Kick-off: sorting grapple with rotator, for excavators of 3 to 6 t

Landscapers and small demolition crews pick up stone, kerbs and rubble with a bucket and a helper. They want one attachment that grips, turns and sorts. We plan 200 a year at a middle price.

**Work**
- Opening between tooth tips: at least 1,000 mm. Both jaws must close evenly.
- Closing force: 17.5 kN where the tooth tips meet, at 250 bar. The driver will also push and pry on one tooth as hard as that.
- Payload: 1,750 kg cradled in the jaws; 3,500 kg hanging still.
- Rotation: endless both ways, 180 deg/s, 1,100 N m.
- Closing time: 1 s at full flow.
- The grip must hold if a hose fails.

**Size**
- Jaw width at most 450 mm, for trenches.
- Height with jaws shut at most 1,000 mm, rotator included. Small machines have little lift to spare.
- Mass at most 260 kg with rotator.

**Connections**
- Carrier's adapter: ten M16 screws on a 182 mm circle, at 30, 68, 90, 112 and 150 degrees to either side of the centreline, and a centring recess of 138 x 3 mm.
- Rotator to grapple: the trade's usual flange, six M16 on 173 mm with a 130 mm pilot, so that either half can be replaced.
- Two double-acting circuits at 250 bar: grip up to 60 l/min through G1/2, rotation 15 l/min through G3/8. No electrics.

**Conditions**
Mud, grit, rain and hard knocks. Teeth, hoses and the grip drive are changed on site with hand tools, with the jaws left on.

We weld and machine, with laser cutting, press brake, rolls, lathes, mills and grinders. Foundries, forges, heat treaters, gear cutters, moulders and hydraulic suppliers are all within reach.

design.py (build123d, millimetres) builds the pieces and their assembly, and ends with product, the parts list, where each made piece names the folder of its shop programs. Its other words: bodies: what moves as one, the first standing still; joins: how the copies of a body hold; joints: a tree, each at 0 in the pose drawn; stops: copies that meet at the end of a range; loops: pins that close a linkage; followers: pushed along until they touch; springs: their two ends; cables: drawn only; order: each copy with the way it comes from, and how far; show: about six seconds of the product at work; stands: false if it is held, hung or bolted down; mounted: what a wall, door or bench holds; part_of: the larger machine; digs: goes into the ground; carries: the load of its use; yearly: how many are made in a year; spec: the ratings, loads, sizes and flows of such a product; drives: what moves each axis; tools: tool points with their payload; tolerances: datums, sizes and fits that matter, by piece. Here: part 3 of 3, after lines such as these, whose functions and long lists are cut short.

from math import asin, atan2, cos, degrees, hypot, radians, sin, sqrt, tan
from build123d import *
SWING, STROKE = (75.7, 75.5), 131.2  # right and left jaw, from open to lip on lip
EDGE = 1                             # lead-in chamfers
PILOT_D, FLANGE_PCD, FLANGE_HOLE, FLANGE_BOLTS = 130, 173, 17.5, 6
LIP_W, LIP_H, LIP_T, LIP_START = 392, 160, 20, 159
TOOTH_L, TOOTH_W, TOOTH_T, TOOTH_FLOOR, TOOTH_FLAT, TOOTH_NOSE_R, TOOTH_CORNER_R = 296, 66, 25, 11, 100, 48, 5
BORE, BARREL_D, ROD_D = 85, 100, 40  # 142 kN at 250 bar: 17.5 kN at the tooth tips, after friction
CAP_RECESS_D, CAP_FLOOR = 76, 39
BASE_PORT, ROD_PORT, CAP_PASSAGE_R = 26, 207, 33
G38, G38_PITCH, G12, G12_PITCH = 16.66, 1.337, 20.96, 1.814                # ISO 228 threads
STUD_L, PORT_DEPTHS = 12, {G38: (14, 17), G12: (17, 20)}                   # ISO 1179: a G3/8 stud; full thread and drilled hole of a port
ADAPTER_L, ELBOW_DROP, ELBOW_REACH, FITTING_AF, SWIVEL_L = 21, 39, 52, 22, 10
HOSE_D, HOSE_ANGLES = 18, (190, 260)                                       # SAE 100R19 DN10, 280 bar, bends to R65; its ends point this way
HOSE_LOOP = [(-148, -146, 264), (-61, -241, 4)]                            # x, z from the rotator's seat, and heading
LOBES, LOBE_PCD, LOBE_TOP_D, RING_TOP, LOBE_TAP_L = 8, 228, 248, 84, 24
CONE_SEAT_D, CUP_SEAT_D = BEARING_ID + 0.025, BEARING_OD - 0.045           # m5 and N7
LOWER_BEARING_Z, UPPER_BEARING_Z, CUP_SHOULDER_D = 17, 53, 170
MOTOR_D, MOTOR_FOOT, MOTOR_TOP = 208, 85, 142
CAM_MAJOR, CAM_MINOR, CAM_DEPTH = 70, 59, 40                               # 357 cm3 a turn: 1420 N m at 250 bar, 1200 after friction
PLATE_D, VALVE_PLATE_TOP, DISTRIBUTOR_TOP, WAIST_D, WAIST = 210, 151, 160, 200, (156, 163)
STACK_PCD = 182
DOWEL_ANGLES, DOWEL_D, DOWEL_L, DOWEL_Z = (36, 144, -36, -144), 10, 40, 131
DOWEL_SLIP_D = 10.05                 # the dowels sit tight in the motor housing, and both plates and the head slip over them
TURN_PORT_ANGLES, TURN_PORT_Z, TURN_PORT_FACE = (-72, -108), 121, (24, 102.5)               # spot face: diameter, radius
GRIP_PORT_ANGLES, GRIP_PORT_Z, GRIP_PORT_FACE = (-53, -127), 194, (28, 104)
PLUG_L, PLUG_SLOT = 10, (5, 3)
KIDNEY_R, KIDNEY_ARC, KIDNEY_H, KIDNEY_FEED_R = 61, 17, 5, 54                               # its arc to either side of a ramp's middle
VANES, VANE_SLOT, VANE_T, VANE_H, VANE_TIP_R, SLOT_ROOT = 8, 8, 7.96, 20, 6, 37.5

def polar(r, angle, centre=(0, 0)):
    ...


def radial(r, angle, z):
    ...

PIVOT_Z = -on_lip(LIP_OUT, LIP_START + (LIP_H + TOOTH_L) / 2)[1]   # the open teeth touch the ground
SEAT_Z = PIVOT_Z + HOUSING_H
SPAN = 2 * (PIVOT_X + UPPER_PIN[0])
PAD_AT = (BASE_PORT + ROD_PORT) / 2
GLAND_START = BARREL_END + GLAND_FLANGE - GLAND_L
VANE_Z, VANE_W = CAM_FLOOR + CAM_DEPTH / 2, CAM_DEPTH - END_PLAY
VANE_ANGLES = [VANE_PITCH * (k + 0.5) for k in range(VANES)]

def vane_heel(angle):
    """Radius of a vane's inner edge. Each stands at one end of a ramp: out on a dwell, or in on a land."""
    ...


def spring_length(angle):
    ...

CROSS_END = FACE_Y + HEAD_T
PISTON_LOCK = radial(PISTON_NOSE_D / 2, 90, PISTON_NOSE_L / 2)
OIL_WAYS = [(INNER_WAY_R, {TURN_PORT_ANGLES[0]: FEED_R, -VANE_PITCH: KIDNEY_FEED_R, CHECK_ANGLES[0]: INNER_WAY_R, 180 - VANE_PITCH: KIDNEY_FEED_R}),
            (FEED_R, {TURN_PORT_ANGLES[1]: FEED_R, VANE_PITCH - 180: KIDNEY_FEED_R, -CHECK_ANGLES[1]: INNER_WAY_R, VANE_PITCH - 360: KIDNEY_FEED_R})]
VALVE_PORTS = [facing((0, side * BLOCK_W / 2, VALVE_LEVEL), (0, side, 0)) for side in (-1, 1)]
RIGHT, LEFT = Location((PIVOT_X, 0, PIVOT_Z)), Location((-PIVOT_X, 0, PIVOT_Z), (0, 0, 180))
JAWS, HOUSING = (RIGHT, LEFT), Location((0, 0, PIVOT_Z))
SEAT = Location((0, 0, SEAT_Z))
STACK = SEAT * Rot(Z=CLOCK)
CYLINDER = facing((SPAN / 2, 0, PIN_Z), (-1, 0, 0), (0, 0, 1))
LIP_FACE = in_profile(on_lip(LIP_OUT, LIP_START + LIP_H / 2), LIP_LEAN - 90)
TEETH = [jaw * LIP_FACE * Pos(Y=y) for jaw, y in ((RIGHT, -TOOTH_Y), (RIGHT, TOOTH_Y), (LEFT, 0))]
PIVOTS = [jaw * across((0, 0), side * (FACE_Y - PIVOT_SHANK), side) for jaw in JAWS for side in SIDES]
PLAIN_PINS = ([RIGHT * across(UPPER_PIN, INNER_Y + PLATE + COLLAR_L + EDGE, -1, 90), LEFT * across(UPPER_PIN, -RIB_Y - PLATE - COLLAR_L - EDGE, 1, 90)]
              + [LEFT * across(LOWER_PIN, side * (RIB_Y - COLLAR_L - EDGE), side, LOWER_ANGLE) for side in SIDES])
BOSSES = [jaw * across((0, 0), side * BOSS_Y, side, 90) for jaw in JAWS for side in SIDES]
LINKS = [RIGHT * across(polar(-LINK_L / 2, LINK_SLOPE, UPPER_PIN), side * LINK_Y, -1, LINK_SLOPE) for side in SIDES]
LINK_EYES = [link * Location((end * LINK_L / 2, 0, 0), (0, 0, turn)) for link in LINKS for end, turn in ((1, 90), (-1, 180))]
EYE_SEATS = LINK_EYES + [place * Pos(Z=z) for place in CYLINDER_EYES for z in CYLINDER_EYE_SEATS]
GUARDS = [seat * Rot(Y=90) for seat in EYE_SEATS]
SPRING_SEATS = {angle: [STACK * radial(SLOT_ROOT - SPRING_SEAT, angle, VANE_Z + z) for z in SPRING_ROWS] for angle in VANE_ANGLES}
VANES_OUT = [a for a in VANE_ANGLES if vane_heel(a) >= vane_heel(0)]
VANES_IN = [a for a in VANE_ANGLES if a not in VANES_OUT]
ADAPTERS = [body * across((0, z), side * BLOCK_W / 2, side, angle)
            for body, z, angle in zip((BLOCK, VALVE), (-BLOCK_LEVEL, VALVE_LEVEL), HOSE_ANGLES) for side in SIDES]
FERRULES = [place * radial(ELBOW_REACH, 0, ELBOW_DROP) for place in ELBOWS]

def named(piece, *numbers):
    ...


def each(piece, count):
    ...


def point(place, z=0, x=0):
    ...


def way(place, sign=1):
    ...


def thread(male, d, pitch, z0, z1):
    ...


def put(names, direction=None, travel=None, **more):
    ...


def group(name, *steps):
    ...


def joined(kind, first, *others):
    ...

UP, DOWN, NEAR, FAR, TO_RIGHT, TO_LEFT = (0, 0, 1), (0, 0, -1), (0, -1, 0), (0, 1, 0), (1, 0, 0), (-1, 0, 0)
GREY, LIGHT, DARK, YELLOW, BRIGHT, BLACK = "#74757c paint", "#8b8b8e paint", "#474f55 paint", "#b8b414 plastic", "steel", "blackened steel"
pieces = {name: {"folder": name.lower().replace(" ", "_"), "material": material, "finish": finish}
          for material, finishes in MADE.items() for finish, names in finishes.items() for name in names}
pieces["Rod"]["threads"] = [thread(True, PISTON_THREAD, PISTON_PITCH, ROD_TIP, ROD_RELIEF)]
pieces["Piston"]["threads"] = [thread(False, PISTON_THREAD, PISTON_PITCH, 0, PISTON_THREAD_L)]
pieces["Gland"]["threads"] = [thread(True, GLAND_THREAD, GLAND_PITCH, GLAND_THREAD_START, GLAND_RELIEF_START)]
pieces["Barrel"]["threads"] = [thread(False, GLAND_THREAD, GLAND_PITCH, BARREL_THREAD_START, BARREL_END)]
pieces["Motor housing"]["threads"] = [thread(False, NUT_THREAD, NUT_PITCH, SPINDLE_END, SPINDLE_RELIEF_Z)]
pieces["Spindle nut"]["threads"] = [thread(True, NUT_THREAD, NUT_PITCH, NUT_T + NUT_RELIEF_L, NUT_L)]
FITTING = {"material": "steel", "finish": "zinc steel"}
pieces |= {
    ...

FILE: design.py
    "Rotation port plug": {"bought": "threaded shipping plug G3/8", "material": "HDPE", "finish": YELLOW, "grams": 3, "threads": [thread(True, G38, G38_PITCH, 0, -PLUG_L)]},
    "Hose adapter": {"bought": "straight adapter G3/8 stud to G3/8 cone nipple, 400 bar", **FITTING, "grams": 55,
                     "threads": [thread(True, G38, G38_PITCH, 0, -STUD_L), thread(True, G38, G38_PITCH, ADAPTER_L - STUD_L, ADAPTER_L)]},
    "Hose elbow": {"bought": "crimped 90 degree hose end DN10 with G3/8 swivel nut, 330 bar", **FITTING, "grams": 130, "threads": [thread(False, G38, G38_PITCH, -SWIVEL_L, 0)]},
    "Holding valve": {"bought": "vented counterbalance valve with relief set to 320 bar, 350 bar 60 l/min", **FITTING, "grams": 1550,
                      "threads": [{"male": False, "d": G38, "pitch": G38_PITCH, "from": point(place), "to": point(place, -PORT_DEPTHS[G38][0])} for place in VALVE_PORTS]},
}


def jaw_parts(k):
    """Names, welds and welding order of the right (0) or left (1) jaw."""
    place, (a, b) = JAWS[k], (2 * k + 1, 2 * k + 2)
    sides, ribs, stops, braces = (named(piece, a, b) for piece in ("Jaw side", "Lever rib", "Stop bar", "Stop brace"))
    cheeks, lip_plate = each(("Upper cheek", "Lower cheek")[k], 2), ("Twin lip-1", "Single lip-1")[k]
    bar, shell = f"Cross bar-{k + 1}", f"Shell-{k + 1}"
    outward = [way(PIVOTS[2 * k + n]) for n in (0, 1)]
    keepers = [named("Keeper cheek", 2 * n - 1, 2 * n) for n in (a, b)]
    collars = ([("Collar-5", cheeks[1], FAR)], [("Collar-6", ribs[0], FAR), ("Collar-7", ribs[0], NEAR), ("Collar-8", ribs[1], FAR)])[k]
    welds = joined("weld", bar, *ribs, *cheeks, *sides) + joined("weld", shell, *ribs, *cheeks, *sides, lip_plate) + joined("weld", lip_plate, *sides)
    steps = [put(bar)] + [put(plate, out, CROSS_END) for plates in (ribs, cheeks, sides) for plate, out in zip(plates, outward)]
    for n in (0, 1):
        welds += joined("weld", stops[n], sides[n], cheeks[n], braces[n]) + joined("weld", braces[n], sides[n], cheeks[n]) + joined("weld", sides[n], *keepers[n])
        steps += [put(stops[n], UP, 60), put(braces[n], UP, 60), put(keepers[n], outward[n], 20)]
    welds += [[collar, plate, "weld"] for collar, plate, _ in collars]
    steps += [put(collar, out, 20) for collar, _, out in collars]
    steps += [put(lip_plate, way(place * LIP_FACE), 60), put(shell, UP, 200)]
    return [name for step in steps for name in step["put"]], welds, group(("right jaw", "left jaw")[k], *steps)


def eye_steps(seats):
    """Guards go on before painting; bushes and nipples after."""
    guards = [put(f"Nipple guard-{n}", way(GUARDS[n - 1]), 30) for n in seats]
    bushes = [put(f"Bush-{n + 4}", way(EYE_SEATS[n - 1], 1 if n % 2 == 0 else -1), 60) for n in seats]
    return guards, bushes + [put(f"Grease nipple-{n + 4}", way(GUARDS[n - 1]), 30) for n in seats]


def link_steps(k):
    along = Plane(LINKS[k - 1]).x_dir
    guards, fittings = eye_steps((2 * k - 1, 2 * k))
    return group(f"link {k}", put(f"Link bar-{k}"), put(f"Link eye-{2 * k - 1}", along, 40), put(f"Link eye-{2 * k}", -along, 40), *guards, *fittings)


def link_body(k):
    seats = (2 * k - 1, 2 * k)
    return [f"Link bar-{k}", *named("Link eye", *seats), *named("Nipple guard", *seats), *[f"{piece}-{n + 4}" for piece in ("Bush", "Grease nipple") for n in seats]]


def pivot_steps(*numbers):
    return [step for n in numbers for step in (put(f"Collar-{n}", UP, 140), put(f"Pivot pin-{n}", way(PIVOTS[n - 1]), 110),
                                               put(f"Spring pin-{n}", UP, 70), put(f"Grease nipple-{n}", way(PIVOTS[n - 1]), 30))]


def hose_end_steps(n):
    """The hoses go on last, through the left window; their swivel nuts turn, and the hose stays as it hangs."""
    port, side = ADAPTERS[n - 1].position, way(ADAPTERS[n - 1])[1]
    path = [[0, 14 * side, 0], [0, 0, PIVOT_Z + 140 - port.Z], [-95 - port.X, 0, 0], [0, -90 * side, 0], [-130, 0, 0], [0, 0, 120]]
    return [put(f"{piece}-{n}", path=path) for piece in ("Hose adapter", "Hose elbow")]


def tooth_steps(n):
    return [put(f"Tooth-{n}", way(TEETH[n - 1]), 30), put(named("Tooth screw", 2 * n - 1, 2 * n), way(TEETH[n - 1]), 50)]


(right_plates, right_welds, right_welding), (left_plates, left_welds, left_welding) = jaw_parts(0), jaw_parts(1)
vane_springs = {a: named(piece, *range(3 * k + 1, 3 * k + 4)) for piece, angles in (("Vane spring", VANES_OUT), ("Pressed vane spring", VANES_IN)) for k, a in enumerate(angles)}
vanes = [(f"vane {k}", f"Vane-{k}", a, STACK * radial(vane_heel(a), a, VANE_Z)) for k, a in enumerate(VANE_ANGLES, 1)]

base_guards, base_fittings = eye_steps((5, 6))
rod_guards, rod_fittings = eye_steps((7, 8))

bodies = {
    "mount": ["Rotator head-1", "Distributor-1", "Valve plate-1", "Motor housing-1", "Cam ring-1", "Wear plate-1", "Shaft bush-1", "Spindle nut-1", "Grease plug-1",
              *each("Nut locking screw", 2), *each("Stack screw", 10), *each("Head screw", 2), *each("Check valve", 2), *each("Dowel", 4), *each("Cam dowel", 4),
              *each("Plate O-ring", 2), *each("Rotary seal", 5), *each("Grip port plug", 2), *each("Rotation port plug", 2), *each("Bearing cone", 2)],
    "housing": ["Base flange-1", "Bearing housing-1", "Dirt seal-1", "Rotor shaft-1", "Hose block-1", "Top plate-1", "Belly plate-1", *each("Bearing cup", 2),
                *each("Base screw", LOBES), *each("Shaft plug", 2), *each("Block O-ring", 2), *each("Block screw", 2), *each("Hose adapter", 2), *each("Hose elbow", 2),
                *each("Housing side", 2), *each("End plate", 2),
                *each("Pivot boss", 4), *each("Bush", 4), *each("Flange washer", FLANGE_BOLTS), *each("Flange bolt", FLANGE_BOLTS), *sum(vane_springs.values(), [])],
    **{body: [vane] for body, vane, _, _ in vanes},
    "right jaw": [*right_plates, "Base pin-1", *each("Pivot pin", 2), *each("Collar", 2), *named("Spring pin", 1, 2, 5), *each("Grease nipple", 2), *each("Tooth", 2), *each("Tooth screw", 4)],
    "left jaw": [*left_plates, "Rod pin-1", *each("Link pin", 2), *named("Pivot pin", 3, 4), *named("Collar", 3, 4), *named("Spring pin", 3, 4, 6, 7, 8),
                 *named("Grease nipple", 3, 4), "Tooth-3", *named("Tooth screw", 5, 6)],
    "barrel": ["Barrel-1", "Barrel cap-1", "Cylinder eye-1", "Gland-1", "Gland O-ring-1", "Gland back-up ring-1", "Rod guide ring-1", "Wiper-1", "Valve pad-1", "Holding valve-1", *each("Rod seal", 2),
               *each("Port boss", 2), *each("Test plug", 2), *each("Oil pipe", 2), *each("Valve O-ring", 2), *each("Valve screw", 4), *named("Hose adapter", 3, 4), *named("Hose elbow", 3, 4),
               *named("Nipple guard", 5, 6), *named("Bush", 9, 10), *named("Grease nipple", 9, 10)],
    "rod": ["Rod-1", "Cylinder eye-2", "Piston-1", "Piston seal-1", "Piston O-ring-1", "Piston locking screw-1",
            *each("Piston guide ring", 2), *named("Nipple guard", 7, 8), *named("Bush", 11, 12), *named("Grease nipple", 11, 12)],
    "near link": link_body(1), "far link": link_body(2),
}

# The oil pipes and the feet of their bosses are TIG welded and the rest MAG, with fillets of 0.7 x the thinner plate; no bead is drawn
# Each pair of pivot bosses is bored in line, in one set-up of the welded housing, before the bushes go in.
# The cap's girth seam is welded through the barrel's whole wall, before the port boss goes on.
# Screws in the rotator and teeth are class 12.9, flange bolts 10.9. All screws and the gland go in with threadlocker.
joins = [
    *right_welds, *left_welds,
    *[weld for side in each("Housing side", 2) for weld in joined("weld", side, "Top plate-1", "Belly plate-1", *each("End plate", 2))],
    *joined("weld", "Top plate-1", *each("End plate", 2)),
    *joined("weld", "Housing side-1", *named("Pivot boss", 1, 4)), *joined("weld", "Housing side-2", *named("Pivot boss", 2, 3)),
    *joined("weld", "Link bar-1", *named("Link eye", 1, 2)), *joined("weld", "Link bar-2", *named("Link eye", 3, 4)),
    *[[f"Nipple guard-{n}", seat, "weld"] for n, seat in enumerate(each("Link eye", 4) + named("Cylinder eye", 1, 1, 2, 2), 1)],
    *[[f"Bush-{n}", seat, "press"] for n, seat in enumerate(each("Pivot boss", 4) + each("Link eye", 4) + named("Cylinder eye", 1, 1, 2, 2), 1)],
    *[[f"Spring pin-{n}", held, "press"] for n, pin in enumerate(each("Pivot pin", 4) + ["Base pin-1", "Rod pin-1"] + each("Link pin", 2), 1) for held in (pin, f"Collar-{n}")],
    *joined("weld", "Barrel cap-1", "Barrel-1", "Cylinder eye-1", "Port boss-1"), *joined("weld", "Barrel-1", "Valve pad-1", "Port boss-2"), ["Rod-1", "Cylinder eye-2", "weld"],
    *[weld for n in (1, 2) for weld in joined("weld", f"Oil pipe-{n}", "Valve pad-1", f"Port boss-{n}")],
    *joined("press", "Valve plate-1", *each("Check valve", 2)),
    *joined("press", "Motor housing-1", "Shaft bush-1", *each("Cam dowel", 4), *each("Bearing cone", 2)), *joined("press", "Bearing housing-1", *each("Bearing cup", 2), "Dirt seal-1"),
]

order = [
    group("rotor", put("Rotor shaft-1"), put(each("Shaft plug", 2), UP, 20),
          *[step for _, vane, a, place in vanes for step in (put(vane_springs[a], way(place), 40), put(vane, way(place), 40))]),
    group("distributor", put("Distributor-1"), put("Rotary seal-2", UP, 10)),
    group("head", put("Rotator head-1"), *[put(f"Rotary seal-{n}", DOWN, 50) for n in (5, 4, 3)]),
    put("Motor housing-1"), put("Rotary seal-1", DOWN, 70), put("Shaft bush-1", UP, 80), put(each("Dowel", 4), UP, 30), put(each("Cam dowel", 4), UP, 60),
    put("Wear plate-1", UP, 80), put("Cam ring-1", UP, 80), put("Plate O-ring-1", UP, 10), put("@rotor", UP, 170),
    put("Valve plate-1", UP, 80), put(each("Check valve", 2), UP, 15), put("Plate O-ring-2", UP, 80), put("@distributor", UP, 80), put("@head", UP, 80),
    put(each("Head screw", 2), UP, 100), put(each("Stack screw", 10), DOWN, 100),
    *[put(f"Grip port plug-{n}", way(STACK * radial(0, a, 0)), 20) for n, a in enumerate(GRIP_PORT_ANGLES, 1)],
    *[put(f"Rotation port plug-{n}", way(STACK * radial(0, a, 0)), 20) for n, a in enumerate(TURN_PORT_ANGLES, 1)],
    put("Grease plug-1", way(STACK * radial(0, 0, 0)), 20),
    group("scalloped ring", put("Bearing housing-1"), put("Bearing cup-1", UP, 50), put("Bearing cup-2", DOWN, 50), put("Dirt seal-1", UP, 10)),
    put("Bearing cone-1", DOWN, 110), put("@scalloped ring", DOWN, 110),
    put("Bearing cone-2", DOWN, 80), put("Spindle nut-1", DOWN, 50), put(each("Nut locking screw", 2), DOWN, 20),
    put("Base flange-1", DOWN, 50), put(each("Base screw", LOBES), DOWN, 90),
    group("hose block", put("Hose block-1"), put(each("Block O-ring", 2), UP, 10)), put("@hose block", DOWN, 20), put(each("Block screw", 2), DOWN, 50),

    group("housing", put("Top plate-1"), put("End plate-1", TO_RIGHT, 30), put("End plate-2", TO_LEFT, 30), put("Housing side-1", NEAR, 30), put("Housing side-2", FAR, 30),
          *[put(f"Pivot boss-{n}", way(place), 60) for n, place in enumerate(BOSSES, 1)], put("Belly plate-1", DOWN, 80),
          *[put(f"Bush-{n}", way(place), 60) for n, place in enumerate(BOSSES, 1)]),
    put("@housing", DOWN, 90), put(each("Flange washer", FLANGE_BOLTS), DOWN, 20), put(each("Flange bolt", FLANGE_BOLTS), DOWN, 60),

    group("pipework", put("Valve pad-1"), put("Oil pipe-1", TO_RIGHT, 10), put("Oil pipe-2", TO_LEFT, 10), put("Port boss-1", TO_RIGHT, 10), put("Port boss-2", TO_LEFT, 10)),
    group("gland", put("Gland-1"), put("Rod seal-2", TO_RIGHT, 30), put("Rod seal-1", TO_RIGHT, 20), put("Rod guide ring-1", TO_LEFT, 30), put("Wiper-1", TO_LEFT, 20),
          put("Gland back-up ring-1", TO_RIGHT, 20), put("Gland O-ring-1", TO_RIGHT, 20)),
    group("piston", put("Piston-1"), put("Piston O-ring-1", TO_LEFT, 10),
          put("Piston seal-1", TO_RIGHT, 30), put("Piston guide ring-1", TO_RIGHT, 20), put("Piston guide ring-2", TO_LEFT, 20)),
    group("rod", put("Rod-1"), put("Cylinder eye-2", TO_LEFT, 20), *rod_guards, *rod_fittings, put("@gland", TO_RIGHT, 220), put("@piston", TO_RIGHT, 40),
          put("Piston locking screw-1", way(CYLINDER * PISTON_LOCK), 30)),
    group("barrel", put("Barrel-1"), put("Barrel cap-1", TO_RIGHT, 20), put("Cylinder eye-1", TO_RIGHT, 40), put("@pipework", UP, 30), *base_guards, *base_fittings,
          put(each("Test plug", 2), UP, 20), put(each("Valve O-ring", 2), UP, 10), put("Holding valve-1", UP, 20), put(each("Valve screw", 4), UP, 40)),
    link_steps(1), link_steps(2), right_welding, left_welding,
    group("linkage", put("@right jaw"), put("@barrel", TO_LEFT, 90), put("@link 1", TO_LEFT, 90), put("@link 2", TO_LEFT, 90),
          put("Base pin-1", FAR, 340), put("Spring pin-5", UP, 70)),
    put("@linkage", path=[[34, 0, 40], [520, 0, 0]]), *pivot_steps(1, 2),
    group("rod end", put("@left jaw"), put("@rod", TO_RIGHT, 90), put("Rod pin-1", NEAR, 290), put("Spring pin-6", UP, 70)),
    put("@rod end", TO_LEFT, 380), *pivot_steps(3, 4),
    *[step for n, pin in enumerate(PLAIN_PINS[2:], 1) for step in (put(f"Link pin-{n}", way(pin), 170), put(f"Spring pin-{n + 6}", Plane(pin).x_dir, 70))],
    *hose_end_steps(3), *hose_end_steps(4), *hose_end_steps(1), *hose_end_steps(2),
    *tooth_steps(1), *tooth_steps(2), *tooth_steps(3),
]


def dowel_pattern(d, z):
    """The bored dowel holes of a piece of the stack. Each of two pieces that meet may use half of the dowels' play."""
    return {"features": [{"at": [*polar(STACK_PCD / 2, a), z], "d": d, "size": "H7", "position": round((DOWEL_SLIP_D - DOWEL_D) / 2, 3)} for a in DOWEL_ANGLES]}


MOTOR_DATUMS = [[0, MOTOR_D / 2 - 2 * EDGE, MOTOR_TOP], [CONE_SEAT_D / 2, 0, UPPER_BEARING_Z], [*polar((STACK_PCD + DOWEL_D) / 2, DOWEL_ANGLES[0]), MOTOR_TOP - EDGE]]
tolerances = {"Motor housing": {"datums": MOTOR_DATUMS, **dowel_pattern(DOWEL_D, MOTOR_TOP - EDGE)},
              **{piece: dowel_pattern(DOWEL_SLIP_D, foot + EDGE) for piece, foot in (("Valve plate", MOTOR_TOP), ("Distributor", VALVE_PLATE_TOP), ("Rotator head", DISTRIBUTOR_TOP))}}

RATED_BAR, RELIEF_BAR, CYLINDER_FORCE, TIP_FORCE = 250, 320, 141000, 17500
PAYLOAD_KG, STATIC_KG, TURN_TORQUE = 1750, 3500, 1100
GRIP_TORQUE = 8500   # N m on each shut jaw: 17.5 kN at the tooth tips
ACROSS = [0, 1, 0]
oil_runs = [   # grip port to hose, hose to either side of the piston, rotation port to the vanes
    *[(point(STACK * radial(GRIP_PORT_FACE[1], a, GRIP_PORT_Z), -PORT_DEPTHS[G12][0]), point(end, -PLUG_L)) for a, end in zip(GRIP_PORT_ANGLES, FERRULES)],
    *[(point(end, -PLUG_L), point(CYLINDER, z, r)) for end, (z, r) in zip(FERRULES[2:], ((CAP_FLOOR, CAP_PASSAGE_R), (PAD_AT, (ROD_D + BORE) / 4)))],
    *[(point(STACK * radial(TURN_PORT_FACE[1], a, TURN_PORT_Z), -PORT_DEPTHS[G38][0]), point(STACK * radial(KIDNEY_FEED_R, list(stubs)[-1], MOTOR_TOP + KIDNEY_H)))
      for a, (_, stubs) in zip(TURN_PORT_ANGLES, OIL_WAYS)],
]
product = {
    "name": "Stone and sorting grapple with rotator",
    "yearly": 200,
    "part_of": "excavator",
    "stands": False,
    "mounted": ["Rotator head-1"],
    "pieces": pieces,
    "bodies": bodies,
    "joins": joins,
    "joints": [
        {"name": "rotate", "type": "hinge", "on": "mount", "moves": "housing", "at": point(SEAT, UPPER_BEARING_Z), "axis": list(UP)},
        {"name": "right jaw", "type": "hinge", "on": "housing", "moves": "right jaw", "at": point(RIGHT), "axis": ACROSS, "range": [0, SWING[0]]},
        {"name": "left jaw", "type": "hinge", "on": "housing", "moves": "left jaw", "at": point(LEFT), "axis": list(NEAR), "range": [0, SWING[1]]},
        {"name": "barrel", "type": "hinge", "on": "right jaw", "moves": "barrel", "at": point(CYLINDER), "axis": ACROSS},
        {"name": "grip", "type": "slide", "on": "barrel", "moves": "rod", "at": point(CYLINDER, GLAND_START), "axis": list(TO_LEFT), "range": [0, STROKE]},
        *[{"name": link, "type": "hinge", "on": "right jaw", "moves": link, "at": point(LINK_EYES[n]), "axis": ACROSS} for link, n in (("near link", 0), ("far link", 2))],
        *[{"name": body, "type": "slide", "on": "housing", "moves": body, "at": point(place), "axis": way(place),
           "range": [CAM_MINOR - VANE_H - vane_heel(a), CAM_MAJOR - VANE_H - vane_heel(a)]} for body, _, a, place in vanes],
    ],
    "loops": [{"between": ["rod", "left jaw"], "at": point(CYLINDER, SPAN), "axis": ACROSS},
              *[{"between": [link, "left jaw"], "at": point(LINK_EYES[n]), "axis": ACROSS} for link, n in (("near link", 1), ("far link", 3))]],
    "stops": [{"joint": "right jaw", "at": 0, "between": ["Stop bar-1", "Housing side-1"]}, {"joint": "left jaw", "at": 0, "between": ["Stop bar-3", "Housing side-2"]},
              {"joint": "right jaw", "at": SWING[0], "between": ["Twin lip-1", "Single lip-1"]}],
    "followers": [{"joint": body, "between": [vane, "Cam ring-1"], "toward": 1} for body, vane, _, _ in vanes],
    "springs": [{"copy": spring, "from": ["housing", point(seat)], "to": [body, point(seat, spring_length(a))]}
                for body, _, a, _ in vanes for spring, seat in zip(vane_springs[a], SPRING_SEATS[a])],
    "drives": [{"joint": "rotate", "by": ["Motor housing-1", "Rotor shaft-1"], "rated": TURN_TORQUE, "peak": TURN_TORQUE, "speed": 180, "brake": False},
               {"joint": "grip", "by": ["Barrel-1", "Piston-1"], "rated": CYLINDER_FORCE, "peak": CYLINDER_FORCE, "speed": 176, "brake": True}],   # the brake is the holding valve
    "tools": [{"on": "Belly plate-1", "at": point(HOUSING, -250), "payload_kg": PAYLOAD_KG}],   # the load lies between the shut jaws
    "carries": [{"on": each("Pivot boss", 4), "newtons": 9.81 * STATIC_KG}],
    "digs": each("Tooth", 3),
    # No electrics: the carrier's valves drive and stop both motions, from two double-acting circuits at 250 bar with port relief valves.
    # Its four hoses take the place of the yellow shipping plugs.
    # Rotation, 15 l/min: two G3/8 ports in the motor housing, risers in the cam ring, distributor, four kidneys in the valve plate, vanes.
    # 30 turns a minute take 10.7 l/min of it; stalled at 250 bar, about 9 leak past the rotor's faces.
    # On a ramp a vane's heel has its own kidney's oil; on a dwell or land the higher port holds it on the cam, through a check valve.
    # Close, 60 l/min: right G1/2 port, upper gallery, near shaft bore, hose block, near hose, holding valve, pipe, barrel cap.
    # Open, 60 l/min: left G1/2 port, lower gallery, far shaft bore, hose block, far hose, valve (and its pilot), pipe, rod side.
    # When the jaws are forced open, the valve lets the closing oil back to the carrier's relief at 320 bar.
    # Each hose, 410 long, hangs in one plane with the barrel's travel, so it rolls on about R80 and is never twisted.
    # Its loop is given on the housing
    "cables": [{"d": HOSE_D, "finish": "black rubber",
                "through": [["housing", point(start), way(start)],
                            *[["housing", [x, start.position.Y, SEAT_Z + z], [cos(radians(a)), 0, sin(radians(a))]] for x, z, a in HOSE_LOOP],
                            ["barrel", point(end), way(end, -1)]]}
               for start, end in zip(FERRULES, FERRULES[2:])],
    "order": order,
    "tolerances": tolerances,
    "show": [{"move": {"grip": STROKE}, "seconds": 1.5}, {"move": {"rotate": 180}, "seconds": 2}, {"move": {"grip": 0}, "seconds": 1.2}, {"move": {"rotate": 360}, "seconds": 1.5}],
    "spec": {
        "grams": 215000, "size": [None, LIP_W, None],
        "mates": [["Rotator head-1", f"PCD {STACK_PCD}"], ["Rotator head-1", "G1/2"], ["Motor housing-1", "G3/8"], ["Base flange-1", f"PCD {FLANGE_PCD}"]],
        "work": [{"drive": "grip", "by": "fluid", "out": "right jaw", "travel": SWING[0], "newtons": 1000 * GRIP_TORQUE, "rated": CYLINDER_FORCE}],
        "loads": [*[{"in": copy, "bar": RELIEF_BAR} for copy in ("Barrel-1", "Oil pipe-1")], *[{"in": copy, "bar": RATED_BAR} for copy in ("Motor housing-1", "Rotator head-1")],
                  *[{"joint": jaw, "newton_metres": GRIP_TORQUE} for jaw in ("right jaw", "left jaw")],   # each jaw presses against the other
                  {"on": "Tooth-3", "newtons": TIP_FORCE, "way": way(TEETH[2]), "at": point(TEETH[2], x=TOOTH_L / 2)},   # the carrier pushes as hard as the jaws grip
                  {"on": "Twin lip-1", "newtons": TIP_FORCE, "way": way(TEETH[0])},
                  {"joint": "rotate", "newton_metres": TURN_TORQUE}],
        "flows": [{"of": "hydraulic oil", "bar": RATED_BAR, "in": start, "out": end, "bore": 6} for start, end in oil_runs],
    },
}
